**Flat two-axis gantry for small automation cells**

**Who and why**
- Builders of bench machines that place small parts, dose glue or move laboratory samples.
- They need a tool carried over a flat area, in a unit low enough to sit under other equipment.

**Performance**
- Working area 300 x 185 mm, lying flat.
- Payload 3 kg, plus 100 N pressed straight down at standstill.
- Tilting moments at the tool up to 5 N m about either horizontal axis.
- 1 m/s along either axis on 48 V DC, and 10 m/s² with full payload.
- Returns to a taught point within 0.1 mm.

**Size and mass**
- Within 500 x 370 x 150 mm, connectors included.
- Tool face no more than 65 mm above the frame's underside. The space below one end is free.
- At most 5.5 kg, so that one person can fit it.

**Must fit**
- Tools with two M4 screws on one diagonal of a 42 x 26 mm rectangle and two 5 mm dowels on the other (5 H8 holes).
- Customers' clamps, whose lips enter grooves 3.5 mm high, centred 8 mm above the frame's underside.
- A separate two-axis controller, which is outside this project.

**Environment**
- Indoors. Small parts, dust and drops of glue fall on the unit from above.
- Electrical parts to IP20.

**Business**
- 800 units a year.
- Middle price class: cost matters, but accuracy sells it.
- We are a precision machine shop that buys in standard motion parts. Only simple tooling pays back at this volume.
- Fitters assemble with hand tools and have no alignment rig.

# The design

**Where the motors go**

Acceleration with the full payload decides the layout. The beam, its guide and the slide will weigh about 1.2 kg, so X moves about 4.2 kg with the payload on. At 10 m/s² that needs 42 N before friction.

The obvious layout is two stacked axes, with the Y motor riding on the beam. A 42 mm stepper weighs about 0.45 kg. I count on 0.2 N m from it at speed, which on a 6.05 mm pulley radius is 33 N. One such motor pushing 4.65 kg gives 7 m/s², which is too little, and the Y motor's cable would flex with every stroke.

So both motors stay on the frame and share one belt laid as an H. Turning in the same sense they move the slide along the beam; turning in opposite senses they move the beam. Each axis then gets both motors: 2 x 0.2 / 0.00605 = 66 N. With the rotors' inertia counted as about 0.3 kg, X reaches 66 / 4.5 = 15 m/s² before friction.

The H has a price. When the slide is driven in Y, the belt pulls one end of the beam forward and the other back with 33 N each, on lines 278 mm apart. That is a 9 N m twist, or 23 N m at a stall, and the two X carriages must hold it. Two crossed belts would cancel it, but they need a second belt level, more pulleys and two tensions to match. I keep one belt and make the beam's seats on its carriages stiff and square.

**Fitting the strokes into the frame**

I add 2 mm of reserve at each end of both strokes, so the hard stops are 304 and 189 mm apart. In X, a 42 mm drive block, a 13.5 mm stop pin, the beam's 40 mm end, 304 mm of travel, another 13.5 mm pin and a 20 mm end cap make 433 mm. In Y, 189 mm of travel, a 44 mm slide base and 7.5 mm for each end post put the sides 248 mm apart. With two 42 mm sides the width is 332 mm.

The tool face may stand only 65 mm above the frame's underside, so the motors hang under the free end and the belt runs on edge, centred 35.2 mm up. The tool face comes to 56 mm.

**The drive**

Nineteen teeth of 2 mm pitch feed 38 mm a turn, so 1 m/s is 1,580 rpm without a reducer. A 500-line encoder, read at four counts a line, resolves 38 / 2,000 = 0.019 mm.

The belt's middle lies 40 mm above the motor's mounting face. A pinion on an extended 5 mm motor shaft would see about 123 N of belt pull there: 123 x 40 / 12.3 = 400 MPa. So each pinion gets its own steel shaft between a 625 and a 695 bearing in the drive block, and a jaw coupling joins it to the motor. The 625 passes up a 17 mm cavity into its seat and a retaining ring holds it. The 695 floats.

I tension the belt to 45 N. Under full Y drive the slack run still holds about 45 - 33 = 12 N. Both far idlers are toothed and sit in forks that an M4 screw draws into the end caps. Four smooth idlers turn the belt at the beam. All eight pulleys have two flanges, with 0.4 mm of room on each side of the belt. Each belt end lies in ten milled grooves of the slide base, behind one clamp bar. At a stall both motors' 0.5 N m make 165 N, or 17 N a tooth. With 83 N a motor against 45 N of tension, the slack run then goes limp and the belt can jump teeth, so homing needs a current limit, still to be worked out.

**Keeping it square without a rig**

All three guides are bought size 15 ball rails. The X rails are 350 mm long for 304 mm of travel plus a 42 mm carriage, so the carriages never overhang. Each X rail lies against a milled edge 3 mm high in its side profile. Under the beam, both carriage seats and their shoulders are cut in one clamping. The fitter pushes the carriages against the shoulders, and the beam then sets itself square and the sides parallel.

With 130 N in the middle of a 290 mm span, the aluminium beam sags roughly 0.1 mm.

**Keeping dirt out**

A 1.5 mm stainless sheet covers the beam between the sides, and the slide wraps round it. The tool plate stands on two skirts, whose webs pass under the sheet and meet above the Y carriage. The sheet has 0.8 mm of room above it and 0.9 mm below. Under 130 N each web carries 65 N at up to 10.9 mm from the base's edge, where the floor is 38 x 2 mm: 28 MPa.

PVC covers snap over the side channels. The channels stay open toward the middle, because the beam has to reach its carriages.

**Making 800 a year**

Bought motors and rails already take 1.9 kg of the 5.5, so the frame has to be aluminium. The side profile, crossbeam and slide keep one section along their length, and extrusion dies for them are simple enough to pay. They are 6063, milled where something seats and where the beam's ends enter the sides. The side covers are extruded PVC.

Blocks, caps, forks, holders, posts, slide base and clamp are milled from 6061 bar, with inside corners that a cutter can reach. Shafts, axles, spacers, smooth idlers and far stop pins are turned. The beam cover is laser cut. Motors, couplings, toothed pulleys, belt, bearings, guides and fasteners are bought.

**Cables, assembly and service**

Each motor has two M12 plugs facing away from the frame, one for power and one for the encoder. No cable moves. Homing runs slowly against the stops, so there are no limit switches to wire.

The rails and drive blocks go onto the side profiles first. The beam is built aside with its carriages, Y guide, idlers and posts, and is run onto the rails from the far end. The end caps, slide base and loose forks follow.

The belt is laid round the idlers, and a loop is pushed through each block's window into the empty chamber. The pinion, with its shaft and bearings, slides up through that loop. Then come the belt clamp, slide, tensioning, motors, beam cover and side covers. A belt change goes back to the same open chamber, so the motors have to come off. That is slow, but nothing has to be realigned.

**Check against the brief**

- Working area: met, 300 x 185 mm with 2 mm left before every stop.
- Payload and press force: to be tested for guide life and sag. The slide's floor sees a calculated 28 MPa.
- Moments: still open. I estimate about 65 MPa in the slide's web roots at 5 N m about the X direction, against a fatigue limit near 70. It is the smallest margin I know of in the structure. The 130 N adds up to 28 MPa, and where both peaks meet, their 93 MPa would pass that limit, so the 2 mm webs must be thickened and both loads summed again.
- Speed: to be tested, since it rests on 0.2 N m at 1,580 rpm. On a 45 degree path one motor does all the feeding, and the same motor speed gives only 0.7 m/s.
- Acceleration: 15 m/s² calculated in X, and Y moves less mass with the same 66 N; to be tested with friction.
- Return within 0.1 mm: to be tested. Resolution allows it, but belt stretch and the beam's twist count too.
- Size: met, 447 x 332 x 131.2 mm with the plugs, against 500 x 370 x 150.
- Tool height: met, 56 mm.
- Mass: met, about 4.6 kg.
- Tool pattern and clamp grooves: met, on 42 x 26 mm, with grooves 3.5 mm high centred at 8 mm. The tool plate is 4.7 mm thick, so a tool's M4 screws may enter 5 mm at most before they near the beam cover. The dowel holes are blind and 3.5 mm deep. The manual must give both limits.
- IP20: to be tested on the motors and plugs.
- Falling dirt: not met yet. The open channels let fine dust in, and the guides rely on their own wipers there. A part or a set drop of glue over 0.8 mm high on the sheet can jam the slide; it needs scrapers, which aren't in the model yet.
- Price class: not costed.

The stops have no buffers. They serve for homing, and a run-on at 1 m/s can damage the unit. This stays open until buffers, and room for them, are designed in.

design.py (build123d, millimetres) builds the pieces and their assembly, and ends with product, the parts list, where each made piece names the folder of its shop programs. Its other words: bodies: what moves as one, the first standing still; joins: how the copies of a body hold; joints: a tree, each at 0 in the pose drawn; stops: copies that meet at the end of a range; couples: gears, screws, belts and cables; cables: drawn only; order: each copy with the way it comes from, and how far; show: about six seconds of the product at work; stands: false if it is held, hung or bolted down; mounted: what a wall, door or bench holds; in_place: wound, tied or threaded where it sits; carries: the load of its use; yearly: how many are made in a year; spec: the ratings, loads, sizes and flows of such a product; drives: what moves each axis; tools: tool points with their payload. Part 1 of 2:

FILE: design.py
"""Planar H-gantry, stroke 300 x 185 mm, with a covered crossbeam and two stepper motors underneath."""

import math
from bisect import bisect
from itertools import accumulate

from build123d import *


# x runs along the sides, away from the motors, and y along the crossbeam.
# On a side, u counts outward from its middle. Heights h count from the sides' undersides.

# ---- Main sizes
STROKE_X, STROKE_Y = 300, 185
RESERVE = 2  # from each end of the rated stroke, where the controller halts, to the hard stop that serves for homing
TRAVEL_X, TRAVEL_Y = STROKE_X + 2 * RESERVE, STROKE_Y + 2 * RESERVE
LENGTH = STROKE_X + 133
GAP = STROKE_Y + 63  # between the sides
SIDE_W, SIDE_H = 42, 49
HALF = SIDE_W / 2
SIDE_Y = GAP / 2 + HALF
MOTOR_L, BLOCK_H = 70.4, 53.8
SEAT_H = SIDE_H - BLOCK_H  # the motor seat
BASE_Z = MOTOR_L - SEAT_H
BEAM_X = 75.5  # middle of the crossbeam, homed against its stops at the motor end
CROWN_U, CROWN_DROP = 5, 3  # the sides' tops fall outward in an arc
EDGE, EDGE_R, LEAD = 0.3, 0.5, 0.3  # broken edges, rounded long edges, lead-in of holes

# ---- Threads and fits
PITCH = {2: 0.4, 2.5: 0.45, 3: 0.5, 4: 0.7}
CLEAR = {3: 3.4, 4: 4.5}
HEAD_BORE = {3: 6, 4: 7.4}
DRILL_ANGLE = 140
TAP_RUN_OUT = 1.6  # pitches of drilled hole under a thread
REAM_STOCK, REAM_RUN_OUT, FLOOR_STOCK, FLOOR_RUN_OUT = 0.2, 0.6, 0.1, 0.5
SUNK_HEAD = 6.7  # countersunk M3
PIN_PRESS, PIN_SLIP, RING_FIT, JOURNAL_FIT = 0.02, 0.02, 0.01, 0.007

# ---- Guides: miniature ball rail, size 15, with the sizes of an MGN15C
RAIL_W, RAIL_H, RAIL_PITCH, RAIL_END = 15, 10, 40, 15
RAIL_BORE_DEPTH = 4.5
X_RAIL_L, Y_RAIL_L = STROKE_X + 50, STROKE_Y + 47
GUIDE_H, CARRIAGE_W, CARRIAGE_L, CARRIAGE_BODY, CARRIAGE_LIFT = 16, 32, 42, 27, 4
CARRIAGE_HOLES = [(a * 10, b * 12.5) for a in (-1, 1) for b in (-1, 1)]  # along, across
CARRIAGE_THREAD = 4
RETURN_SCREWS, RETURN_SCREW_L, RETURN_HEAD, RETURN_THREAD = [(-12, 8), (12, 8)], 8, 2, 3.5  # across, h
RACE_H, RACE_R = 7.3, 1.2
GREASE_H, NIPPLE_D, NIPPLE_L, NIPPLE_SHANK = 12.4, 4, 2, 3
X_RAIL_SEAT, Y_RAIL_SEAT = 7.5, 26  # Y seat
X_CARRIAGE_TOP, Y_CARRIAGE_TOP = X_RAIL_SEAT + GUIDE_H, Y_RAIL_SEAT + GUIDE_H

# ---- Belt: 2 mm pitch, round teeth
BELT_W, BELT_PITCH, BELT_H = 8, 2, 35.2
TOOTH_R, TOOTH_H, BELT_LAND, BELT_BACK = 0.55, 0.75, 0.25, 0.38  # land and back count from the cords
PINION_TEETH = 19
FEED = PINION_TEETH * BELT_PITCH
PITCH_R = FEED / (2 * math.pi)
PULLEY_L, FLANGE_T = 10.4, 0.8  # all eight pulleys have two flanges, which leave the belt 0.4 mm each way
PULLEY_H = BELT_H - PULLEY_L / 2

# ---- Side profile and its cover
CAP_L = 20
PROFILE_L = LENGTH - SIDE_W - CAP_L
PROFILE_X = SIDE_W + PROFILE_L / 2
FLOOR_H, LEDGE_H, EDGE_STOCK = 8, 10.5, 0.5  # the outer ledge is milled to the rail's reference edge, 3 mm high
INNER_WALL_H, INNER_WALL, OUTER_WALL_H, OUTER_WALL = 21, 2.5, 38.5, 3
GROOVE_H, GROOVE_W, GROOVE_DEPTH = 8, 3.5, 2.5
BEAD, BEAD_W, BEAD_R, BEAD_FLAT = (16.6, 42.7), 6.4, 3, 2  # carries the upper end screw and the cover, between two flat sides
BEAD_IN, BEAD_OUT, BEAD_TOP = BEAD[0] - BEAD_W / 2, BEAD[0] + BEAD_W / 2, BEAD[1] + BEAD_W / 2
RIB_H, RIB_T = 32, 2  # the cover's leg bears on this rib and hooks under it
END_SCREWS = [(-14.8, 4.8), (14.8, 4.8), BEAD]
END_THREAD, END_HEAD = 13.5, 4
END_DOWELS, DOWEL_D, DOWEL_L, DOWEL_DEPTH = [(-7, 4), (7, 4)], 3, 10, 5.5
DOWEL_HOLES = (DOWEL_D + PIN_SLIP, DOWEL_D + 0.2)  # one dowel locates; the other only clocks, and leaves room for the jig's pitch
SEAT_PLAY = 0.4  # rails lie against one edge of their seats
COVER_T, COVER_EDGE, COVER_R, COVER_PLAY = 2.8, -20, 2.5, 0.1
COVER_LEG, COVER_BARB, COVER_LEAD, COVER_ROOT = 2.2, 0.6, 1.4, 2
COVER_L = PROFILE_L - 0.6
COVER_PIN, COVER_PIN_D, COVER_PIN_L, COVER_PIN_IN = (-17.5, 46.4), 2.5, 20, 4
STOP_D, STOP_L, STOP_H, FAR_STOP_U, STOP_BEVEL = 4, 20, 25, -18, 0.4
STOP_SHANK_D, STOP_SHANK_L, STOP_SHANK_ROOM = 2, 6, 0.5  # the far pins' shanks lie 1.5 d from the caps' inner faces, and end clear of their holes' floors

# ---- Drive block: NEMA 17 seat
MOTOR_HOLES = [(a * 15.5, b * 15.5) for a in (-1, 1) for b in (-1, 1)]
MOTOR_THREAD, MOTOR_SCREW_L, MOTOR_SCREW_IN = 4.8, 50, 4
SPIGOT_D, SPIGOT_DEPTH = 22, 3
LOWER_BEARING, UPPER_BEARING, IDLER_BEARING = (5, 16, 5), (5, 13, 4), (4, 9, 4)  # 625, 695, 684
CAVITY_D, RING_D, RING_T, RING_GROOVE = 17, 17.8, 1, 1.1  # the 625 passes freely up to its seat; groove for a DIN 472 ring
RING_W, RING_LUG, RING_EYE, RING_GAP = 2, 3.9, 1.7, 4
BEARING_GAP, BEARING_FLOAT, PASSAGE_D = 0.6, 0.8, 14.5
LOWER_BEARING_H, UPPER_BEARING_H = PULLEY_H - BEARING_GAP - LOWER_BEARING[2], PULLEY_H + PULLEY_L + BEARING_GAP
PINION_BORE = [(SPIGOT_D, SPIGOT_DEPTH), (CAVITY_D, LOWER_BEARING_H - SEAT_H), (LOWER_BEARING[1] + RING_FIT, LOWER_BEARING_H + LOWER_BEARING[2] - SEAT_H),
               (PASSAGE_D, UPPER_BEARING_H - SEAT_H), (UPPER_BEARING[1] + RING_FIT, UPPER_BEARING_H + UPPER_BEARING[2] + BEARING_FLOAT - SEAT_H)]  # diameter, depth from the motor seat
CHAMBER_D, CHAMBER_T = 19, 9  # a loop of belt lies open in it, and the pinion passes up through the loop
WINDOW_W, WINDOW_T, WINDOW_DEPTH = 24, 12, 19
KEY_HOLE_D, KEY_HOLE_H = 4, 21  # reaches the coupling's upper set screw
FRONT_TAP = (10.5, -2.2)  # u, h
SIDE_TAPS = [(15.2, 43.5), (7.3, 15), (11, -2)]  # x, h on the inner face
SMALL_THREAD, SMALL_SINK = 5, 0.5

# ---- Pinion and coupling
SHAFT_D, SHAFT_FLAT = 5, 0.5
PINION_R, TOOTHED_FLANGE_D, GROOVE_TIP_R = PITCH_R - BELT_LAND, 13.5, 0.15
PINION_SEAT_D, PINION_COLLAR_D, PINION_KNURL, PINION_KNURL_L = 6, 7, 0.06, 4.5
PINION_END_H, PINION_FLAT_L = 17, 6
COUPLING_D, COUPLING_L, HUB_L, HUB_BOSS = 14, 22, 7.5, (8, 1.5)
COUPLING_H = LOWER_BEARING_H - COUPLING_L
HUB_SCREW = LOWER_BEARING_H - KEY_HOLE_H

# ---- Idlers
IDLER_WEB_D = 7.8
CORNER_D, CORNER_FLANGE_D, CORNER_X = 14, 15, 25.5
CORNER_U = -(PITCH_R + BELT_BACK + CORNER_D / 2)
CROSS_X = CORNER_X - CORNER_D / 2 - BELT_BACK  # the belt's runs along the crossbeam
FAR_X, FAR_CORE_D, FAR_SHIELD_D = LENGTH - 21, 4.6, 8  # the far idler has the pinion's teeth
AXLE_D, AXLE_HEAD_D, AXLE_SHANK, AXLE_HEAD, AXLE_LOW = 3, 4, 15.5, 2.3, 26.9
AXLE_SEAT = AXLE_LOW + AXLE_SHANK
SPACER_D, SPACER_PROUD, SPACER_LEAD, JAW_PLAY = 5.2, 0.5, 0.15, 0.1
SPACER_L = PULLEY_L + 2 * SPACER_PROUD
JAW_LOW = PULLEY_H - SPACER_PROUD
JAW_HIGH = JAW_LOW + SPACER_L + JAW_PLAY

# ---- End cap and tension fork
POCKET_W, POCKET_T, POCKET_H, POCKET_DEPTH, POCKET_R = 20, 26.6, 31.5, 14, 3.2  # the fork passes over the rail's end
FORK_PLAY, FORK_R, FORK_NOSE, FORK_THROAT, FORK_BACK, FORK_BEVEL = 0.1, 3.5, 8, 8, 13, 5.5
LOCK_U, LOCK_L = 7.2, 6

# ---- Crossbeam
BEAM_L, BEAM_WALL_L = 2 * SIDE_Y + CARRIAGE_W, GAP - 2
BEAM_LOW, BEAM_TOP, BEAM_INSIDE = 21.3, 44.8, 25
BEAM_WALL = [(27.3, BEAM_LOW), (28, 30), (26.4, BEAM_TOP)]  # three points of the convex face
TONGUE_W, TONGUE_TOP, GUTTER_H = 40, 28.5, 26.5
BEAM_GROOVE = (4, 0.5)
ROOT_R = 2.2
SHOULDER_Y, RELIEF_W, RELIEF_H = SIDE_Y - CARRIAGE_W / 2, 4, 22.3  # each X carriage lies against a shoulder; the relief beside it clears the side's inner wall
TONGUE_SINK = 2.5
Y_SEAT_L, Y_SEAT_R = GAP + 6, 3.2
HOLDER_X, HOLDER_BACK, HOLDER_SHOULDER, HOLDER_FRONT, HOLDER_LOW = 29, -16.5, -11, -0.7, 26.8
HOLDER_THROAT, NOTCH_X, NOTCH_U, NOTCH_R = 16.5, 13.5, -8.6, 3.2  # the notch's corners have the cutter's radius
HOLDER_SCREW_U, HOLDER_SINK, HOLDER_PLAY = -4.7, 4.7, 0.2  # the screw's tip stays clear of the carriage under the tongue
HOLDER_SEAT, HOLDER_SEAT_W = 27.8, HOLDER_FRONT - HOLDER_BACK + SEAT_PLAY
SHEET_W, SHEET_L, SHEET_T, SHEET_H, SHEET_HOLE = 53.5, GAP - 1.2, 1.5, 49, 4.7
SHEET_SCREW_X, POST_Y = 6.5, GAP / 2 - 4.5
POST_W, POST_R, POST_STEP, POST_HEEL_H, POST_THREAD = 20, 1, 2.7, 36, 7.5
POST_FACE, POST_BACK, POST_HEEL = -3, 4, Y_SEAT_L / 2 - POST_Y  # outward from the cover's screws
POST_FOOT, POST_FOOT_R, POST_SCREWS, POST_FOOT_THREAD = RAIL_W - 0.1, 3.5, [(-4.5, -0.3), (4.5, -0.3)], 8.5
SHEET_SCREWS = [(a * SHEET_SCREW_X, b * POST_Y) for a in (-1, 1) for b in (-1, 1)]

# ---- Slide: tool face with M4 and 5 H8 holes on 42 x 26
SLIDE_X, SLIDE_Y, SLIDE_TOP, SLIDE_SKIRT = 60, 38, 56, 46.5
SLIDE_KEEL, SLIDE_WEB, SLIDE_KEEL_X = 44.5, 2, 23
SLOT_W, SLOT_LOW, SLOT_HIGH = 55, 48.1, 51.3
KEEL_RISE, SLOT_ROOT = 1.2, 1.2  # the webs that carry the skirts thicken toward the keel, and meet the skirts in a root radius
TOOL_TAPS, TOOL_SEATS, TOOL_SEAT_D = [(-21, 13), (21, -13)], [(-21, -13), (21, 13)], 5
TOOL_SEAT_DEPTH = 3.5  # blind, so that a dowel stays clear of the beam cover; the tool's M4 screws enter 5 mm at most
SLIDE_SCREWS = [(b, a) for a, b in CARRIAGE_HOLES]
ACCESS_D = 6.5
FLAG_TAPS, FLAG_THREAD = [(-4, 53.4), (4, 53.4)], 4  # y, h on the front skirt
BASE_LOW, BASE_TOP, BASE_X, BASE_PLAY, BASE_R = BELT_H - BELT_W / 2 - 0.5, 45.5, 22, 0.1, 2.2
BASE_Y = POST_Y + POST_FACE - TRAVEL_Y / 2  # meets the cover posts
WALL_X, WALL_TEETH, WALL_GROOVE = BELT_LAND - CROSS_X, 10, TOOTH_H + 0.05  # the base's toothed wall takes ten teeth of each belt end
EAR_X, EAR_Y, EAR_END = -POST_W / 2 - 0.6, 22.6, 29.5
CLAMP_BACK, CLAMP_TAB, CLAMP_BEVEL, CLAMP_GAP, CLAMP_SQUEEZE = -24, 2.8, 2, 0.3, 0.05
CLAMP_FACE = -CROSS_X - BELT_BACK + CLAMP_SQUEEZE
CLAMP_SCREWS, CLAMP_THREAD = [(-14, 25.6), (-14, -25.6)], 8.5
BELT_END_Y = EAR_END - WALL_TEETH * BELT_PITCH

# ---- Motor, from its underside
STACK_LOW, STACK_HIGH, STACK_D, SHIELD_D, SHIELD_LIP = 32.2, 60.4, 50.4, 55, 2
LAMINATIONS = 28
ROTOR_D, YOKE_D, POLE_W, COIL_END = 22, 36, 4, 3
ROTOR_TEETH, POLE_TEETH, TOOTH_GAP_R, AIR_GAP = 50, 6, 0.4, 0.05
MOTOR_BEARINGS_Z = (26.5, 62)
MOTOR_SHAFT = (15, MOTOR_L + 14.5)
HOUSING_WALL, LID_T = 2.5, 1.5
REAR_WALL_Z = MOTOR_L + MOTOR_SCREW_IN - MOTOR_SCREW_L
BOARD_Z, BOARD_T, DISC_Z, DISC_D = 11.5, 1.6, 18, 18
BOARD_POSTS = [(0, -15), (15, 6), (-15, 0)]
LEAD_WAY = (-9, -10)
PLUG_Y, PLUG_Z, PLUG_D, PLUG_L, PLUG_HEX, PLUG_NUT, PLUG_NOSE = 10, 16, 12, 14, 16, 2.5, 2.5  # M12 x 1, A-coded
PLUG_WELL_D, PLUG_WELL, PIN_TAIL = 7.6, 2, 0  # the pins' tails and their leads are potted in a well in the insert's back, clear of the housing; floor and tails from the housing's face
POWER_PINS = [(0, 0)] + [(2.5 * math.cos(math.radians(a)), 2.5 * math.sin(math.radians(a))) for a in range(45, 360, 90)]
SIGNAL_PINS = [(0, 0)] + [(2.75 * math.cos(math.radians(a)), 2.75 * math.sin(math.radians(a))) for a in range(45, 316, 45)]

ON_BASE = (Align.CENTER, Align.CENTER, Align.MIN)


# ---- Features that many pieces share
class Turned(BasePartObject):
    """A round body about z, from its half section as (diameter, z) points."""

    def __init__(self, points, mode=Mode.ADD):
        section = Face(Wire.make_polygon([(d / 2, 0, z) for d, z in points]))
        super().__init__(Solid.revolve(section, 360, Axis.Z), mode=mode)


class Bore(Turned):
    """A hole into the workplane in (diameter, depth) steps, with a lead-in and, if drilled blind, the drill's point."""

    def __init__(self, *steps, lead=LEAD, point=False):
        mouth, (last, bottom) = steps[0][0], steps[-1]
        points, top = [(0, 0)] + [(mouth + 2 * lead, 0)] * bool(lead), lead
        for d, depth in steps:
            points += [(d, -top), (d, -depth)]
            top = depth
        super().__init__(points + [(0, -bottom - point * drill_point(last))], Mode.SUBTRACT)


class Tapped(Bore):
    def __init__(self, d, depth, lead=LEAD):
        super().__init__((d, depth), (d - PITCH[d], depth + TAP_RUN_OUT * PITCH[d]), lead=lead, point=True)


class Reamed(Bore):
    def __init__(self, d, depth, lead=LEAD):
        super().__init__((d, depth), (pilot(d), depth + REAM_RUN_OUT), lead=lead, point=True)


class Floored(Bore):
    """A reamed hole with a flat floor for its pin to stand on."""

    def __init__(self, d, depth):
        super().__init__((d, depth - FLOOR_RUN_OUT), (round(d) - FLOOR_STOCK, depth))


class Countersunk(Bore):
    def __init__(self, depth):
        super().__init__((CLEAR[3], depth), lead=(SUNK_HEAD - CLEAR[3]) / 2)


def drill_point(d):
    return d / 2 / math.tan(math.radians(DRILL_ANGLE / 2))


def pilot(d):
    """The drill that goes before a reamer."""
    return round(2 * d) / 2 - REAM_STOCK


def facing(normal, points):
    """Workplanes at these points that look along normal."""
    return Locations(*[Plane(p, z_dir=normal).location for p in points])


def outline(corners):
    """A face through (a, b) corners; a third number rounds that corner."""
    with BuildSketch() as sketch:
        with BuildLine():
            Polyline([c[:2] for c in corners], close=True)
        make_face()
        for a, b, r in (c for c in corners if len(c) == 3):
            fillet(sketch.vertices().sort_by_distance((a, b, 0))[0], r)
    face = sketch.face()
    return face if face.normal_at().Z > 0 else -face


def symmetric(half):
    """The corners of one half and of their mirror image."""
    return half + [(-c[0], *c[1:]) for c in reversed(half)]


def rail_holes(length):
    count = round((length - 2 * RAIL_END) / RAIL_PITCH) + 1
    return [(k - (count - 1) / 2) * RAIL_PITCH for k in range(count)]


def crowned(low, top=SIDE_H):
    """The sides' outline in (u, h): flat on top, and falling outward in an arc."""
    with BuildSketch() as sketch:
        with BuildLine():
            Polyline((HALF, top - CROWN_DROP), (HALF, low), (-HALF, low), (-HALF, top), (CROWN_U, top))
            TangentArc((CROWN_U, top), (HALF, top - CROWN_DROP), tangent=(1, 0))
        make_face()
    face = sketch.face()
    return face if face.normal_at().Z > 0 else -face


def block_section(low):
    with BuildSketch() as sketch:
        add(crowned(low))
        fillet([v for v in sketch.vertices() if abs(v.X) > HALF - 1], EDGE_R)
    return sketch.face()


# ---- Sides
def side_section():
    low, high, root = GROOVE_H - GROOVE_W / 2, GROOVE_H + GROOVE_W / 2, HALF - GROOVE_DEPTH
    inner, outer, edge, neck = INNER_WALL - HALF, HALF - OUTER_WALL, RAIL_W / 2 - EDGE_STOCK, BEAD[1] - BEAD_FLAT
    flank = [(HALF, 0, EDGE_R), (HALF, low, 0.4), (root, low, 0.4), (root, high, 0.4), (HALF, high, 0.4)]
    bead = [(HALF, OUTER_WALL_H, 0.4), (BEAD_OUT, OUTER_WALL_H), (BEAD_OUT, BEAD_TOP, BEAD_R), (BEAD_IN, BEAD_TOP, BEAD_R), (BEAD_IN, neck, 1), (outer, neck - 3, 1)]
    rib = [(outer, RIB_H + RIB_T, 1), (BEAD_IN, RIB_H + RIB_T, 0.8), (BEAD_IN, RIB_H, 0.2), (outer, RIB_H, 1)]
    floor = [(outer, LEDGE_H, 1), (edge, LEDGE_H, 0.4), (edge, FLOOR_H, 0.4), (-10, FLOOR_H, 1), (-12.5, LEDGE_H, 1), (-CARRIAGE_W / 2 - 1, LEDGE_H, 1)]
    lip = [(inner, LEDGE_H + 2, 1), (inner, INNER_WALL_H, EDGE_R), (-HALF, INNER_WALL_H, EDGE_R)]
    return outline(flank + bead + rib + floor + lip + symmetric(flank)[len(flank):])


def make_side_profile():
    with BuildPart() as profile:
        with BuildSketch(Plane.YZ):
            add(side_section())
        extrude(amount=PROFILE_L / 2, both=True)
        with Locations((0, -SEAT_PLAY / 2, X_RAIL_SEAT)):
            Box(PROFILE_L, RAIL_W + SEAT_PLAY, FLOOR_H, align=ON_BASE, mode=Mode.SUBTRACT)
        with Locations([(x, 0, X_RAIL_SEAT) for x in rail_holes(X_RAIL_L)]):
            Bore((3, X_RAIL_SEAT))
        for end in (-1, 1):
            with facing((end, 0, 0), [(end * PROFILE_L / 2, u, h) for u, h in END_SCREWS]):
                Tapped(4, END_THREAD)
            for (u, h), size in zip(END_DOWELS, DOWEL_HOLES):
                with facing((end, 0, 0), [(end * PROFILE_L / 2, u, h)]):
                    Bore((size, DOWEL_DEPTH), point=True)
    return profile.part


def cover_section():
    """Skirt and leg grip the flat sides of the wall's bead, and the leg's foot bears on the rib 10 mm lower, so the roof can turn neither way."""
    (pin_u, pin_h), leg, catch = COVER_PIN, BEAD_IN - COVER_LEG, RIB_H - COVER_PLAY
    with BuildSketch() as room:
        add(crowned(0, SIDE_H - COVER_T))
        add(outline([(leg, 0), (SIDE_W, 0), (SIDE_W, SIDE_H), (leg, SIDE_H)]), mode=Mode.SUBTRACT)
        fillet(room.vertices().sort_by_distance((leg, SIDE_H, 0))[0], COVER_ROOT)
    with BuildSketch() as sketch:
        add(crowned(OUTER_WALL_H + COVER_PLAY))
        add(outline([(-SIDE_W, 0), (COVER_EDGE, 0), (COVER_EDGE, 2 * SIDE_H), (-SIDE_W, 2 * SIDE_H)]), mode=Mode.SUBTRACT)
        fillet(sketch.vertices().sort_by_distance((HALF, SIDE_H, 0))[0], COVER_R)
        fillet(sketch.vertices().sort_by_distance((COVER_EDGE, SIDE_H, 0))[0], EDGE_R)
        add(room.sketch, mode=Mode.SUBTRACT)
        add(outline([(BEAD_IN, 0), (BEAD_OUT, 0), (BEAD_OUT, BEAD_TOP, BEAD_R), (BEAD_IN, BEAD_TOP, BEAD_R)]), mode=Mode.SUBTRACT)
        # The leg, with its barb and lead-in
        add(outline([(leg, BEAD[1]), (leg, catch - COVER_LEAD, EDGE_R), (BEAD_IN - 0.2, catch - COVER_LEAD), (BEAD_IN + COVER_BARB, catch - 0.2),
                     (BEAD_IN + COVER_BARB, catch), (BEAD_IN, catch), (BEAD_IN, BEAD[1])]))
        with Locations((pin_u, pin_h - 1 - COVER_PLAY / 2)):
            SlotCenterToCenter(2, COVER_PIN_D + COVER_PLAY, rotation=90, mode=Mode.SUBTRACT)
    return sketch.face()


def make_side_cover():
    with BuildPart() as cover:
        with BuildSketch(Plane.YZ):
            add(cover_section())
        extrude(amount=COVER_L / 2, both=True)
    return cover.part


NEAR_STOP_IN = STOP_L - (BEAM_X - TONGUE_W / 2 - SIDE_W)
FAR_STOP_OUT = LENGTH - CAP_L - BEAM_X - TRAVEL_X - TONGUE_W / 2


def make_drive_block_left():
    with BuildPart() as block:
        with BuildSketch(Plane.YZ):
            add(block_section(SEAT_H))
        extrude(amount=HALF, both=True)
        chamfer(block.edges().group_by(Axis.X)[0] + block.edges().group_by(Axis.X)[-1], EDGE)
        # Motor seat, coupling cavity, the belt's chamber, and two H7 seats that the pinion's bearings slide into
        with facing((0, 0, -1), [(0, 0, SEAT_H)]):
            Bore(*PINION_BORE)
        for (_, step), (seat, _) in (PINION_BORE[:2], PINION_BORE[1:3], PINION_BORE[3:]):
            with facing((0, 0, -1), [(0, 0, SEAT_H + step)]):
                Bore((seat, 2 * LEAD))
        with Locations((0, 0, LOWER_BEARING_H - RING_GROOVE)):
            Cylinder(RING_D / 2, RING_GROOVE, align=ON_BASE, mode=Mode.SUBTRACT)
        with Locations((0, 0, BELT_H)):
            Cylinder(CHAMBER_D / 2, CHAMBER_T, mode=Mode.SUBTRACT)
        with facing((0, 0, -1), [(x, u, SEAT_H) for x, u in MOTOR_HOLES]):
            Tapped(3, MOTOR_THREAD)
        # Toward the profile: belt window, stop pin, cover pin and dowels
        with BuildSketch(Plane.YZ.offset(HALF)):
            with Locations((0, BELT_H)):
                SlotOverall(WINDOW_W, WINDOW_T)
        extrude(amount=-WINDOW_DEPTH, mode=Mode.SUBTRACT)
        with facing((1, 0, 0), [(HALF, 0, STOP_H)]):
            Floored(STOP_D - PIN_PRESS, NEAR_STOP_IN)
        with facing((1, 0, 0), [(HALF, *COVER_PIN)]):
            Reamed(COVER_PIN_D - PIN_PRESS, COVER_PIN_IN)
        with facing((1, 0, 0), [(HALF, u, h) for u, h in END_DOWELS]):
            Reamed(DOWEL_D - PIN_PRESS, DOWEL_L / 2)
        # End face and inner face
        with facing((-1, 0, 0), [(-HALF, u, h) for u, h in END_SCREWS]):
            Bore((HEAD_BORE[4], END_HEAD), (CLEAR[4], SIDE_W), lead=0)
        with facing((-1, 0, 0), [(-HALF, 0, KEY_HOLE_H)]):
            Bore((KEY_HOLE_D, HALF), lead=0)
        with facing((-1, 0, 0), [(-HALF, *FRONT_TAP)]):
            Tapped(3, SMALL_THREAD, SMALL_SINK)
        with facing((0, -1, 0), [(x, -HALF, h) for x, h in SIDE_TAPS]):
            Tapped(3, SMALL_THREAD, SMALL_SINK)
    return block.part


def make_drive_block_right():
    left = make_drive_block_left()
    with BuildPart() as block:
        mirror(left, Plane.XZ)
    return block.part


def make_end_cap_left():
    with BuildPart() as cap:
        with BuildSketch(Plane.YZ):
            add(block_section(0))
        extrude(amount=CAP_L)
        chamfer(cap.edges().group_by(Axis.X)[0] + cap.edges().group_by(Axis.X)[-1], EDGE)
        # Toward the profile: the fork's pocket, stop pin, cover pin and dowels
        with BuildSketch(Plane.YZ):
            with Locations((0, POCKET_H)):
                RectangleRounded(POCKET_W, POCKET_T, POCKET_R)
        extrude(amount=POCKET_DEPTH, mode=Mode.SUBTRACT)
        chamfer(cap.faces().sort_by(Axis.X)[0].inner_wires()[0].edges(), LEAD)
        with facing((-1, 0, 0), [(0, FAR_STOP_U, STOP_H)]):
            Reamed(STOP_SHANK_D, STOP_SHANK_L + STOP_SHANK_ROOM)
        with facing((-1, 0, 0), [(0, *COVER_PIN)]):
            Reamed(COVER_PIN_D - PIN_PRESS, COVER_PIN_IN)
        with facing((-1, 0, 0), [(0, u, h) for u, h in END_DOWELS]):
            Reamed(DOWEL_D - PIN_PRESS, DOWEL_L / 2)
        # End face: fixing screws, the tension screw and its two lock screws
        with facing((1, 0, 0), [(CAP_L, u, h) for u, h in END_SCREWS + [(0, BELT_H)]]):
            Bore((HEAD_BORE[4], END_HEAD), (CLEAR[4], CAP_L), lead=0)
        with facing((1, 0, 0), [(CAP_L, u, BELT_H) for u in (-LOCK_U, LOCK_U)]):
            Bore((3, CAP_L - POCKET_DEPTH))
    return cap.part


def make_end_cap_right():
    left = make_end_cap_left()
    with BuildPart() as cap:
        mirror(left, Plane.XZ)
    return cap.part


def far_stop_profile():
    """Half section as (diameter, z), from the shank's tip over the shoulder at z = 0 to the stop face."""
    shank = STOP_SHANK_D + PIN_PRESS
    return [(shank - 2 * LEAD, -STOP_SHANK_L), (shank, LEAD - STOP_SHANK_L), (shank, 0), (STOP_D, 0), (STOP_D, FAR_STOP_OUT - STOP_BEVEL), (STOP_D - 2 * STOP_BEVEL, FAR_STOP_OUT)]


def make_far_stop_pin():
    """It is pressed in until its shoulder lies on the end cap, which then takes the crossbeam's push."""
    profile = far_stop_profile()
    with BuildPart() as pin:
        Turned([(0, -STOP_SHANK_L), *profile, (0, FAR_STOP_OUT)])
    return pin.part


def fork_section():
    with BuildSketch() as sketch:
        with Locations((0, POCKET_H)):
            RectangleRounded(POCKET_W - FORK_PLAY, POCKET_T - FORK_PLAY, FORK_R)
    return sketch.face()


FORK_TOP = POCKET_H + (POCKET_T - FORK_PLAY) / 2


def make_tension_fork():
    half = (POCKET_W - FORK_PLAY) / 2
    with BuildPart() as fork:
        with BuildSketch(Plane.YZ.offset(-FORK_NOSE)):
            add(fork_section())
        extrude(amount=FORK_NOSE + FORK_BACK)
        chamfer(fork.edges().group_by(Axis.X)[-1], LEAD)
        # The bevelled nose clears the crossbeam's idler holder
        with BuildSketch():
            for s in (-1, 1):
                add(outline([(-FORK_NOSE, s * (half - FORK_BEVEL)), (-FORK_NOSE, s * (half + 1)), (FORK_BEVEL + 1 - FORK_NOSE, s * (half + 1))]))
        extrude(amount=SIDE_H, mode=Mode.SUBTRACT)
        with Locations((FORK_THROAT, 0, JAW_LOW)):
            Box(FORK_NOSE + FORK_THROAT, POCKET_W, JAW_HIGH - JAW_LOW, align=(Align.MAX, Align.CENTER, Align.MIN), mode=Mode.SUBTRACT)
        with Locations((0, 0, FORK_TOP)):
            Bore((AXLE_HEAD_D, FORK_TOP - AXLE_SEAT), (AXLE_D, POCKET_T))
        with facing((1, 0, 0), [(FORK_BACK, 0, BELT_H)]):
            Bore((4, FORK_BACK - FORK_THROAT))
    return fork.part


# ---- Pinion shaft and idlers
def shaft_profile(stock=0):
    """Half section as (diameter, h), from the coupling's end up."""
    collar, knurl_top, top = LOWER_BEARING_H + LOWER_BEARING[2], PULLEY_H + PINION_KNURL_L, UPPER_BEARING_H + UPPER_BEARING[2]
    plain, journal, knurl, seat = SHAFT_D - 2 * RING_FIT, SHAFT_D + JOURNAL_FIT + stock, PINION_SEAT_D + PINION_KNURL, PINION_SEAT_D + RING_FIT
    return [(plain - 2 * LEAD, PINION_END_H), (plain, PINION_END_H + LEAD), (plain, LOWER_BEARING_H), (journal, LOWER_BEARING_H + LEAD), (journal, collar),
            (PINION_COLLAR_D, collar), (PINION_COLLAR_D, PULLEY_H), (knurl, PULLEY_H), (knurl, knurl_top), (seat, knurl_top + LEAD), (seat, UPPER_BEARING_H - LEAD),
            (seat - LEAD, UPPER_BEARING_H), (journal, UPPER_BEARING_H), (journal, top - LEAD), (journal - 2 * LEAD, top)]


def make_pinion_shaft():
    profile = shaft_profile()
    with BuildPart() as shaft:
        Turned([(0, profile[0][1]), *profile, (0, profile[-1][1])])
        with Locations((SHAFT_FLAT - SHAFT_D / 2, 0, PINION_END_H)):
            Box(SHAFT_D, SHAFT_D, PINION_FLAT_L, align=(Align.MAX, Align.CENTER, Align.MIN), mode=Mode.SUBTRACT)
    return shaft.part


def make_corner_idler():
    seat, depth, top = IDLER_BEARING[1] - RING_FIT, IDLER_BEARING[2], PULLEY_L - FLANGE_T
    with BuildPart() as pulley:
        Turned([(0, 0), (CORNER_FLANGE_D, 0), (CORNER_FLANGE_D, FLANGE_T), (CORNER_D, FLANGE_T), (CORNER_D, top), (CORNER_FLANGE_D, top), (CORNER_FLANGE_D, PULLEY_L), (0, PULLEY_L)])
        with Locations((0, 0, PULLEY_L)):
            Bore((seat, depth), (IDLER_WEB_D, PULLEY_L))
        with facing((0, 0, -1), [(0, 0, 0)]):
            Bore((seat, depth))
    return pulley.part


def axle_profile():
    """The head is straight-knurled, measured over the knurl, and stops on a step in the upper jaw."""
    shank, head, top = AXLE_D - PIN_SLIP, AXLE_HEAD_D + 4 * PIN_PRESS, AXLE_SHANK + AXLE_HEAD
    return [(shank - 2 * LEAD, 0), (shank, LEAD), (shank, AXLE_SHANK), (head - LEAD, AXLE_SHANK), (head, AXLE_SHANK + LEAD), (head, top)]


def make_idler_axle():
    profile = axle_profile()
    with BuildPart() as axle:
        Turned([(0, 0), *profile, (0, profile[-1][1])])
    return axle.part


def spacer_profile():
    """From the lower end to the top of the collar."""
    journal, collar = IDLER_BEARING[0] - RING_FIT, SPACER_PROUD + IDLER_BEARING[2]
    return [(journal - 2 * SPACER_LEAD, 0), (journal, SPACER_LEAD), (journal, collar), (SPACER_D, collar), (SPACER_D, SPACER_L - collar)]


def make_idler_spacer():
    """A sleeve through both bearings: its collar keeps it captive between them, and its ends keep the pulley off the jaws."""
    half = spacer_profile()
    with BuildPart() as spacer:
        Turned([(0, 0), *half, *[(d, SPACER_L - z) for d, z in half[2::-1]], (0, SPACER_L)])
        with Locations((0, 0, SPACER_L)):
            Bore((AXLE_D + PIN_SLIP, SPACER_L), lead=0)
    return spacer.part


# ---- Crossbeam
def beam_section():
    groove, sunk = BEAM_GROOVE[0] / 2, TONGUE_TOP - BEAM_GROOVE[1]
    inside = [(BEAM_INSIDE, BEAM_TOP), (BEAM_INSIDE, GUTTER_H), (TONGUE_W / 2, GUTTER_H), (TONGUE_W / 2, TONGUE_TOP), (groove + 0.5, TONGUE_TOP), (groove - 0.5, sunk)]
    with BuildSketch() as sketch:
        with BuildLine():
            ThreePointArc(BEAM_WALL)
            Polyline(BEAM_WALL[-1], *inside, (0, sunk))
            Line((0, BEAM_LOW), BEAM_WALL[0])
            mirror(about=Plane.YZ)
        make_face()
        fillet(sketch.vertices().group_by(Axis.Y)[-1] + [v for v in sketch.vertices().group_by(Axis.Y)[0] if abs(v.X) > 1], 0.4)
    return sketch.face()


def tongue_outline():
    """What is left of the crossbeam's floor at its +y end."""
    wide, end = BEAM_WALL[1][0] + 4, BEAM_WALL_L / 2
    return symmetric([(wide, 0), (wide, end), (TONGUE_W / 2, end, ROOT_R), (TONGUE_W / 2, BEAM_L / 2, 1)])


TONGUE_SCREWS = [(x, s * SIDE_Y + y) for s in (1, -1) for x, y in CARRIAGE_HOLES]
BEAM_SEAT_TAPS = [(0, y) for y in rail_holes(Y_RAIL_L)]
BEAM_POST_HOLES = [(x, s * (POST_Y + y)) for s in (1, -1) for x, y in POST_SCREWS]
HOLDER_TAPS = [(0, s * (SIDE_Y + HOLDER_SCREW_U)) for s in (1, -1)]


def make_crossbeam():
    with BuildPart() as beam:
        with BuildSketch(Plane.XZ):
            add(beam_section())
        extrude(amount=BEAM_L / 2, both=True)
        # Each end is cut down to a tongue that lies on a carriage
        with BuildSketch():
            with PolarLocations(0, 2):
                add(outline(tongue_outline()))
        extrude(amount=SIDE_H, mode=Mode.INTERSECT)
        # The shoulders of the two carriage seats set the crossbeam square to the sides
        for start, width, level in ((SHOULDER_Y, SIDE_W, X_CARRIAGE_TOP), (BEAM_WALL_L / 2, RELIEF_W, RELIEF_H)):
            with Locations([(0, s * (start + width / 2)) for s in (1, -1)]):
                Box(SLIDE_X, width, level, align=ON_BASE, mode=Mode.SUBTRACT)
        with Locations([(x, y, TONGUE_TOP) for x, y in TONGUE_SCREWS]):
            Bore((HEAD_BORE[3], TONGUE_SINK), (CLEAR[3], TONGUE_TOP), lead=0)
        # The belt pulls each idler holder against the shoulder of its seat
        with Locations([(0, s * (SIDE_Y + HOLDER_BACK + HOLDER_SEAT_W / 2), HOLDER_SEAT) for s in (1, -1)]):
            Box(SLIDE_X, HOLDER_SEAT_W, TONGUE_TOP, align=ON_BASE, mode=Mode.SUBTRACT)
        with Locations([(x, y, HOLDER_SEAT) for x, y in HOLDER_TAPS]):
            Bore((3, HOLDER_SEAT), lead=0)
        # Seat of the Y rail and the cover posts
        with BuildSketch(Plane.XY.offset(Y_RAIL_SEAT)):
            with Locations((SEAT_PLAY / 2, 0)):
                RectangleRounded(RAIL_W + SEAT_PLAY, Y_SEAT_L, Y_SEAT_R)
        extrude(amount=TONGUE_TOP, mode=Mode.SUBTRACT)
        with Locations([(x, y, Y_RAIL_SEAT) for x, y in BEAM_SEAT_TAPS]):
            Bore((3, Y_RAIL_SEAT))
        with facing((0, 0, -1), [(x, y, BEAM_LOW) for x, y in BEAM_POST_HOLES]):
            Countersunk(TONGUE_TOP)
    return beam.part


def holder_outline():
    taper = HOLDER_X - (HOLDER_FRONT - HOLDER_SHOULDER)
    return symmetric([(NOTCH_X, NOTCH_U, NOTCH_R), (NOTCH_X, HOLDER_BACK, EDGE_R), (HOLDER_X, HOLDER_BACK, EDGE_R), (HOLDER_X, HOLDER_SHOULDER, EDGE_R), (taper, HOLDER_FRONT, EDGE_R)])


def make_idler_holder():
    with BuildPart() as holder:
        with BuildSketch(Plane.XY.offset(HOLDER_LOW)):
            add(outline(holder_outline()))
        extrude(amount=BEAM_TOP - HOLDER_LOW)
        chamfer(holder.edges().group_by(Axis.Z)[-1], EDGE)
        # It straddles the tongue, and has a jaw for an idler at each end
        Box(TONGUE_W + HOLDER_PLAY, SIDE_W, HOLDER_SEAT, align=ON_BASE, mode=Mode.SUBTRACT)
        with Locations([(s * (HOLDER_THROAT + HOLDER_X / 2), 0, JAW_LOW) for s in (-1, 1)]):
            Box(HOLDER_X, SIDE_W, JAW_HIGH - JAW_LOW, align=ON_BASE, mode=Mode.SUBTRACT)
        with Locations([(s * CORNER_X, CORNER_U, BEAM_TOP) for s in (-1, 1)]):
            Bore((AXLE_HEAD_D, BEAM_TOP - AXLE_SEAT), (AXLE_D, BEAM_TOP))
        with Locations((0, HOLDER_SCREW_U, BEAM_TOP)):
            Bore((HEAD_BORE[3], HOLDER_SINK), (CLEAR[3], BEAM_TOP), lead=0)
    return holder.part


def post_outline(width, heel_r):
    return symmetric([(width / 2, POST_FACE, POST_R), (width / 2, POST_HEEL, heel_r)])


def make_cover_post():
    """It is also the Y stop: its foot lies against the end of the rail seat, and two screws from below hold it down ahead of its heel."""
    with BuildPart() as post:
        with BuildSketch(Plane.XY.offset(Y_RAIL_SEAT)):
            add(outline(post_outline(POST_FOOT, POST_FOOT_R)))
        extrude(amount=POST_STEP)
        with BuildSketch(Plane.XY.offset(Y_RAIL_SEAT + POST_STEP)):
            add(outline(post_outline(POST_W, POST_R)))
        extrude(amount=SHEET_H - Y_RAIL_SEAT - POST_STEP)
        # The heel passes under the side cover
        with Locations((0, POST_BACK, POST_HEEL_H)):
            Box(POST_W, POST_W, SHEET_H, align=(Align.CENTER, Align.MIN, Align.MIN), mode=Mode.SUBTRACT)
        with Locations([(s * SHEET_SCREW_X, 0, SHEET_H) for s in (-1, 1)]):
            Tapped(3, POST_THREAD, SMALL_SINK)
        with facing((0, 0, -1), [(x, y, Y_RAIL_SEAT) for x, y in POST_SCREWS]):
            Tapped(3, POST_FOOT_THREAD)
    return post.part


def make_beam_cover():
    with BuildPart() as cover:
        with BuildSketch():
            RectangleRounded(SHEET_W, SHEET_L, EDGE_R)
        extrude(amount=SHEET_T)
        with Locations([(x, y, SHEET_T) for x, y in SHEET_SCREWS]):
            CounterSinkHole(SHEET_HOLE / 2, SUNK_HEAD / 2, counter_sink_angle=90)
    return cover.part


# ---- Slide
def slide_section(top=SLIDE_TOP):
    """The beam cover passes through the slot."""
    half, slot, floor = SLIDE_X / 2, SLOT_W / 2, SLIDE_KEEL + SLIDE_WEB
    with BuildSketch() as sketch:
        add(outline(symmetric([(SLIDE_KEEL_X, SLIDE_KEEL, 1), (SLIDE_KEEL_X + KEEL_RISE, SLIDE_KEEL + KEEL_RISE, 1), (half, SLIDE_SKIRT, 0.4), (half, top)])))
        add(outline(symmetric([(SLIDE_KEEL_X - 1, floor, 1), (SLIDE_KEEL_X + 1, SLOT_LOW, 1), (slot, SLOT_LOW, SLOT_ROOT), (slot, SLOT_HIGH, 0.4)])), mode=Mode.SUBTRACT)
    return sketch.face()


def make_slide():
    plate = SLIDE_TOP - SLOT_HIGH
    with BuildPart() as slide:
        with BuildSketch(Plane.XZ):
            add(slide_section())
        extrude(amount=SLIDE_Y / 2, both=True)
        chamfer(slide.edges().group_by(Axis.Z)[-1], EDGE)
        with Locations([(x, y, SLIDE_TOP) for x, y in SLIDE_SCREWS]):
            Bore((ACCESS_D, plate), (CLEAR[3], SLIDE_TOP), lead=0)
        with Locations([(x, y, SLIDE_TOP) for x, y in TOOL_TAPS]):
            Bore((4, plate))
        with Locations([(x, y, SLIDE_TOP) for x, y in TOOL_SEATS]):
            Floored(TOOL_SEAT_D, TOOL_SEAT_DEPTH)
        with facing((-1, 0, 0), [(-SLIDE_X / 2, y, h) for y, h in FLAG_TAPS]):
            Tapped(2.5, FLAG_THREAD)
    return slide.part


def mirrored(half):
    """The corners on the +y side and their mirror image."""
    return half + [(c[0], -c[1], *c[2:]) for c in reversed(half)]


def base_outline(root=BASE_R):
    """root rounds the corner beside each ear, where the cover post comes in."""
    return mirrored([(BASE_X, BASE_Y, 1), (EAR_X, BASE_Y, root), (EAR_X, EAR_END, EDGE_R), (WALL_X, EAR_END)])


def base_recess():
    """What is cut away under the plate, which leaves the wall with an ear at each end."""
    return mirrored([(SLIDE_X, EAR_END + 4), (EAR_X, EAR_END + 4), (EAR_X, EAR_Y), (-CARRIAGE_W / 2, EAR_Y, BASE_R)])


WALL_GROOVES = [s * (BELT_END_Y + (k + 0.5) * BELT_PITCH) for s in (1, -1) for k in range(WALL_TEETH)]


def make_slide_base():
    with BuildPart() as base:
        with BuildSketch(Plane.XY.offset(BASE_LOW)):
            add(outline(base_outline()))
        extrude(amount=BASE_TOP - BASE_LOW)
        # The plate lies on the carriage, well above the return belt, and the wall against the carriage's ground side
        with BuildSketch():
            add(outline(base_recess()))
        extrude(amount=Y_CARRIAGE_TOP, mode=Mode.SUBTRACT)
        # The slide lies between two lips, and the belt clamp on the ears
        with BuildSketch(Plane.XY.offset(SLIDE_KEEL)):
            Rectangle(SLIDE_X, SLIDE_Y + BASE_PLAY)
            with Locations((EAR_X + CLAMP_GAP, 0)):
                Rectangle(SLIDE_X, 2 * EAR_END, align=(Align.MAX, Align.CENTER))
        extrude(amount=BASE_TOP, mode=Mode.SUBTRACT)
        with BuildSketch():
            with Locations([(WALL_X, y) for y in WALL_GROOVES]):
                SlotOverall(2 * WALL_GROOVE, 2 * TOOTH_R)
        extrude(amount=BASE_TOP, mode=Mode.SUBTRACT)
        with Locations([(x, y, SLIDE_KEEL) for x, y in SLIDE_SCREWS]):
            Hole(CLEAR[3] / 2)
        with Locations([(x, y, SLIDE_KEEL) for x, y in CLAMP_SCREWS]):
            Tapped(3, CLAMP_THREAD)
    return base.part


def clamp_outline():
    return mirrored([(EAR_X, EAR_END, EDGE_R), (CLAMP_BACK + CLAMP_BEVEL, EAR_END), (CLAMP_BACK, EAR_END - CLAMP_BEVEL)])


CLAMP_TOP = SLIDE_KEEL + CLAMP_TAB


def make_belt_clamp():
    """A bar behind both belt ends. The cones of its two screws draw it in, so that it squeezes the belt into the base's teeth."""
    with BuildPart() as clamp:
        with BuildSketch(Plane.XY.offset(BASE_LOW)):
            add(outline(clamp_outline()))
        extrude(amount=CLAMP_TOP - BASE_LOW)
        # A tab at each end lies on an ear, and the middle passes under the slide
        with Locations((CLAMP_FACE, 0, 0)):
            Box(SLIDE_X, 2 * EAR_END, SLIDE_KEEL, align=(Align.MIN, Align.CENTER, Align.MIN), mode=Mode.SUBTRACT)
        with Locations((0, 0, SLIDE_KEEL - CLAMP_GAP)):
            Box(SLIDE_X, SLIDE_Y + 2 * CLAMP_GAP, CLAMP_TOP, align=ON_BASE, mode=Mode.SUBTRACT)
        with Locations([(x, y, CLAMP_TOP) for x, y in CLAMP_SCREWS]):
            Countersunk(CLAMP_TAB)
    return clamp.part


# ---- Bought: toothed pulleys and belt
def toothed_pulley(bore, turn):
    """A flanged pulley for 2 mm round teeth, with its first groove at this angle."""
    with BuildPart() as pulley:
        with BuildSketch() as teeth:
            Circle(PINION_R)
            with PolarLocations(PINION_R - TOOTH_H + TOOTH_R, PINION_TEETH, start_angle=turn):
                Circle(TOOTH_R + 0.01, mode=Mode.SUBTRACT)
            fillet([v for v in teeth.vertices() if abs(math.hypot(v.X, v.Y) - PINION_R) < 0.001], GROOVE_TIP_R)
        extrude(amount=PULLEY_L)
        with Locations((0, 0, 0), (0, 0, PULLEY_L - FLANGE_T)):
            Cylinder(TOOTHED_FLANGE_D / 2, FLANGE_T, align=ON_BASE)
        with Locations((0, 0, PULLEY_L)):
            Hole(bore / 2)
    return pulley.part


def make_pinion():
    return toothed_pulley(PINION_SEAT_D, 180)


def make_far_idler():
    """With the outer rings, balls and shields of its two bearings."""
    wheel = toothed_pulley(FAR_CORE_D + 0.06, 0)
    with BuildPart() as idler:
        add(wheel)
        with Locations((0, 0, 0), (0, 0, PULLEY_L)):
            Cylinder(FAR_SHIELD_D / 2 - 0.5, 2 * EDGE, mode=Mode.SUBTRACT)
    return idler.part


def make_far_idler_core():
    """The two wide inner rings."""
    return ring(AXLE_D, FAR_CORE_D, SPACER_L)


# One belt runs from the clamp back to the clamp. It is drawn in five runs that meet end to end, so that each goes with the link that carries it
def belt_line():
    """The cords' line on the left half: from the clamp round the corner idler, the pinion, the far idler and the second corner idler to the middle."""
    inner, outer, turn = SIDE_Y - PITCH_R, SIDE_Y + PITCH_R, SIDE_Y + CORNER_U
    with BuildLine() as line:
        Line((BEAM_X - CROSS_X, BELT_END_Y), (BEAM_X - CROSS_X, turn))
        TangentArc((BEAM_X - CROSS_X, turn), (BEAM_X - CORNER_X, inner), tangent=(0, 1))
        Line((BEAM_X - CORNER_X, inner), (HALF, inner))
        TangentArc((HALF, inner), (HALF, outer), tangent=(-1, 0))
        Line((HALF, outer), (FAR_X, outer))
        TangentArc((FAR_X, outer), (FAR_X, inner), tangent=(1, 0))
        Line((FAR_X, inner), (BEAM_X + CORNER_X, inner))
        TangentArc((BEAM_X + CORNER_X, inner), (BEAM_X + CROSS_X, turn), tangent=(-1, 0))
        Line((BEAM_X + CROSS_X, turn), (BEAM_X + CROSS_X, 0))
    return list(line.edges())

def belt_run(number):
    """The outline of one run: 0 from the clamp to the side, 1 round the side, 2 back to the middle of the crossbeam."""
    edges = belt_line()
    marks = [0, *accumulate(edge.length for edge in edges)]

    def at(s, depth):
        """The point s along the cords, and depth toward the toothed side."""
        k = min(bisect(marks, s), len(edges)) - 1
        t = min((s - marks[k]) / edges[k].length, 1)
        return edges[k].position_at(t) + edges[k].tangent_at(t).cross(Vector(0, 0, 1)) * depth

    # One tooth lies in the pinion's foremost groove, and one in the far idler's hindmost
    front, rear = (marks[3] + marks[4]) / 2, (marks[5] + marks[6]) / 2
    teeth = [front + k * BELT_PITCH for k in range(1, round((rear - front) / BELT_PITCH))]
    for first, end in ((front, 0), (rear, marks[-1])):
        count = round(abs(end - first) / BELT_PITCH - 0.5)
        teeth += [first + k * (end - first) / (count + 0.5) for k in range(count + 1)]
    teeth.sort()
    lands = [(a + b) / 2 for a, b in zip(teeth, teeth[1:])]
    start, stop = [0, lands[bisect(lands, marks[2])], lands[bisect(lands, marks[7]) - 1], marks[-1]][number:number + 2]
    flank, land, rim = math.sqrt(TOOTH_R**2 - (TOOTH_H - TOOTH_R) ** 2), at(start, BELT_LAND), []
    for s in (s for s in teeth if start < s < stop):
        root = at(s - flank, BELT_LAND)
        rim.append(Edge.make_line(land, root))
        land = at(s + flank, BELT_LAND)
        rim.append(Edge.make_three_point_arc(root, at(s, BELT_LAND + TOOTH_H), land))
    rim += [Edge.make_line(land, at(stop, BELT_LAND))] + [Edge.make_line(at(s, BELT_LAND), at(s, -BELT_BACK)) for s in (start, stop)]
    breaks = [start, *(s for s in marks if start < s < stop), stop]
    for a, b in zip(breaks, breaks[1:]):
        back = [at(s, -BELT_BACK) for s in (a, (a + b) / 2, b)]
        rim.append(Edge.make_line(back[0], back[2]) if edges[bisect(marks, (a + b) / 2) - 1].geom_type == GeomType.LINE else Edge.make_three_point_arc(*back))
    return Face(Wire(rim))


def make_belt_end_run():
    with BuildPart() as belt:
        extrude(belt_run(0), BELT_W / 2, both=True)
    return belt.part


def make_belt_side_run():
    with BuildPart() as belt:
        extrude(belt_run(1), BELT_W / 2, both=True)
    return belt.part


def make_belt_cross_run():
    with BuildPart() as belt:
        extrude(belt_run(2), BELT_W / 2, both=True)
        mirror(about=Plane.XZ)
    return belt.part


# ---- Bought: guides
def rail(length):
    with BuildPart() as bar:
        with BuildSketch(Plane.YZ):
            add(outline(symmetric([(RAIL_W / 2 - 0.4, 0), (RAIL_W / 2, 0.4), (RAIL_W / 2, RAIL_H - 0.4), (RAIL_W / 2 - 0.4, RAIL_H)])))
            with Locations([(s * RAIL_W / 2, RACE_H) for s in (-1, 1)]):
                Circle(RACE_R, mode=Mode.SUBTRACT)
        extrude(amount=length / 2, both=True)
        chamfer(bar.edges().group_by(Axis.X)[0] + bar.edges().group_by(Axis.X)[-1], LEAD)
        with Locations([(x, 0, RAIL_H) for x in rail_holes(length)]):
            CounterBoreHole(3.5 / 2, HEAD_BORE[3] / 2, RAIL_BORE_DEPTH)
    return bar.part


def make_x_rail():
    return rail(X_RAIL_L)


def make_y_rail():
    return rail(Y_RAIL_L)


def make_carriage():
    with BuildPart() as carriage:
        with BuildSketch(Plane.YZ):
            add(outline(symmetric([(CARRIAGE_W / 2, CARRIAGE_LIFT, 0.5), (CARRIAGE_W / 2, GUIDE_H, 0.5)])))
            Rectangle(RAIL_W + 0.6, 2 * RAIL_H + 1, mode=Mode.SUBTRACT)
            with Locations([(s * RAIL_W / 2, RACE_H) for s in (-1, 1)]):
                Circle(RACE_R - 0.02)
        extrude(amount=CARRIAGE_BODY / 2, both=True)
        with Locations([(x, y, GUIDE_H) for x, y in CARRIAGE_HOLES]):
            Bore((3, CARRIAGE_THREAD), lead=0)
        for end in (-1, 1):
            with facing((end, 0, 0), [(end * CARRIAGE_BODY / 2, y, h) for y, h in RETURN_SCREWS]):
                Bore((2, RETURN_THREAD), lead=0)
    return carriage.part


def make_return_cap():
    with BuildPart() as cap:
        with BuildSketch(Plane.YZ.offset(CARRIAGE_BODY / 2)):
            add(outline(symmetric([(CARRIAGE_W / 2 - 0.3, CARRIAGE_LIFT, 1), (CARRIAGE_W / 2 - 0.3, GUIDE_H - 1.2, 1)])))
            Rectangle(RAIL_W + 0.2, 2 * RAIL_H + 0.2, mode=Mode.SUBTRACT)
        extrude(amount=(CARRIAGE_L - CARRIAGE_BODY) / 2)
        with facing((1, 0, 0), [(CARRIAGE_L / 2, 0, GREASE_H)]):
            Bore((NIPPLE_SHANK, NIPPLE_SHANK), (1, 5), lead=0)  # grease hole
        with facing((1, 0, 0), [(CARRIAGE_L / 2, y, h) for y, h in RETURN_SCREWS]):
            Bore((4, RETURN_HEAD), (2.2, CARRIAGE_L / 2), lead=0)
    return cap.part


def make_grease_nipple():
    with BuildPart() as nipple:
        Turned([(1, -NIPPLE_SHANK), (NIPPLE_SHANK, -NIPPLE_SHANK), (NIPPLE_SHANK, 0), (NIPPLE_D, 0), (NIPPLE_D, NIPPLE_L - EDGE), (NIPPLE_D - 2 * EDGE, NIPPLE_L),
                (NIPPLE_D - 1.5, NIPPLE_L), (1, NIPPLE_L / 2)])
    return nipple.part


# ---- Bought: motor with encoder
def motor_outline(d):
    with BuildSketch() as sketch:
        Rectangle(SIDE_W, SIDE_W)
        Circle(d / 2, mode=Mode.INTERSECT)
    return sketch.face()


def make_motor_front_shield():
    with BuildPart() as shield:
        with BuildSketch(Plane.XY.offset(STACK_HIGH - SHIELD_LIP)):
            add(motor_outline(SHIELD_D))
        extrude(amount=MOTOR_L - STACK_HIGH + SHIELD_LIP)
        chamfer(shield.edges().group_by(Axis.Z)[-1], EDGE)
        with Locations((0, 0, MOTOR_L)):
            Cylinder((SPIGOT_D - 0.03) / 2, 2, align=ON_BASE)
        seat, top, coil = LOWER_BEARING[1], MOTOR_BEARINGS_Z[1] + LOWER_BEARING[2], STACK_HIGH + COIL_END + 1
        Turned([(0, 0), (STACK_D, 0), (STACK_D, STACK_HIGH), (YOKE_D + 1, STACK_HIGH), (YOKE_D + 1, coil), (seat + 4, coil), (seat + 4, STACK_HIGH + 1), (seat, STACK_HIGH + 1),
                (seat, top), (seat - 3, top), (seat - 3, top + 1), (SHAFT_D + 1, top + 1), (SHAFT_D + 1, MOTOR_L + 2), (0, MOTOR_L + 2)], Mode.SUBTRACT)
        with Locations([(x, y, MOTOR_L) for x, y in MOTOR_HOLES]):
            Hole(CLEAR[3] / 2)
    return shield.part


def make_motor_stator():
    sheet = (STACK_HIGH - STACK_LOW) / LAMINATIONS
    with BuildPart() as lamination:
        extrude(motor_outline(STACK_D), sheet)
        for side in (0, -1):
            face = lamination.faces().sort_by(Axis.Z)[side]
            chamfer(face.edges(), 0.04, 0.45 * sheet, reference=face)
    with BuildPart() as stator:
        with Locations([(0, 0, STACK_LOW + k * sheet) for k in range(LAMINATIONS)]):
            add(lamination.part)
        # Eight poles, whose shoes have teeth at the rotor's pitch
        with BuildSketch():
            Circle(YOKE_D / 2)
            with PolarLocations((ROTOR_D + YOKE_D) / 4, 8):
                Rectangle((YOKE_D - ROTOR_D) / 2 + 1, POLE_W, mode=Mode.SUBTRACT)
            with PolarLocations(ROTOR_D / 2, 8):
                Rectangle(2, 7, mode=Mode.SUBTRACT)
            Circle(ROTOR_D / 2 + AIR_GAP)
            for k in range(1, POLE_TEETH):
                with PolarLocations(ROTOR_D / 2 + AIR_GAP, 8, start_angle=(k - POLE_TEETH / 2) * 360 / ROTOR_TEETH):
                    Circle(TOOTH_GAP_R)
            with Locations(MOTOR_HOLES):
                Circle(CLEAR[3] / 2)
        extrude(amount=MOTOR_L, mode=Mode.SUBTRACT)
    return stator.part


def make_motor_winding():
    stack = STACK_HIGH - STACK_LOW
    with BuildPart() as winding:
        with BuildSketch(*[Plane.YZ.rotated((0, 0, 45 * k)).offset(ROTOR_D / 2 + 1.5) for k in range(8)]):
            with Locations((0, STACK_LOW + stack / 2)):
                RectangleRounded(POLE_W + 5, stack + 2 * COIL_END, 2.5)
                Rectangle(POLE_W, stack, mode=Mode.SUBTRACT)
        extrude(amount=4.5)
        # The ring that links the coils of each phase
        with BuildSketch(Plane.XY.offset(STACK_LOW - COIL_END - 0.5)):
            Circle(YOKE_D / 2 - 1.5)
            Circle(ROTOR_D / 2 + 1, mode=Mode.SUBTRACT)
        extrude(amount=1)
    return winding.part


def make_motor_rotor():
    cup = (STACK_HIGH - STACK_LOW) / 2 - 1.5
    with BuildPart() as rotor:
        low, high, rear, front = *MOTOR_SHAFT, MOTOR_BEARINGS_Z[0] + LOWER_BEARING[2], MOTOR_BEARINGS_Z[1]
        Turned([(0, low), (SHAFT_D, low), (SHAFT_D, rear), (7, rear), (7, STACK_LOW + 2), (ROTOR_D - 3, STACK_LOW + 2), (ROTOR_D - 3, STACK_HIGH - 2), (7, STACK_HIGH - 2),
                (7, front), (SHAFT_D, front), (SHAFT_D, high - LEAD), (SHAFT_D - 2 * LEAD, high), (0, high)])
        # Two cups of 50 teeth, half a pitch apart, with the magnet between them
        for z, turn in ((STACK_LOW + 0.5, 0), (STACK_HIGH - 0.5 - cup, 180 / ROTOR_TEETH)):
            with BuildSketch(Plane.XY.offset(z)):
                Circle(ROTOR_D / 2)
                with PolarLocations(ROTOR_D / 2, ROTOR_TEETH, start_angle=turn):
                    Circle(TOOTH_GAP_R, mode=Mode.SUBTRACT)
            extrude(amount=cup)
        with Locations((SHAFT_FLAT - SHAFT_D / 2, 0, high)):
            Box(SHAFT_D, SHAFT_D, 10, align=(Align.MAX, Align.CENTER, Align.MAX), mode=Mode.SUBTRACT)
    return rotor.part
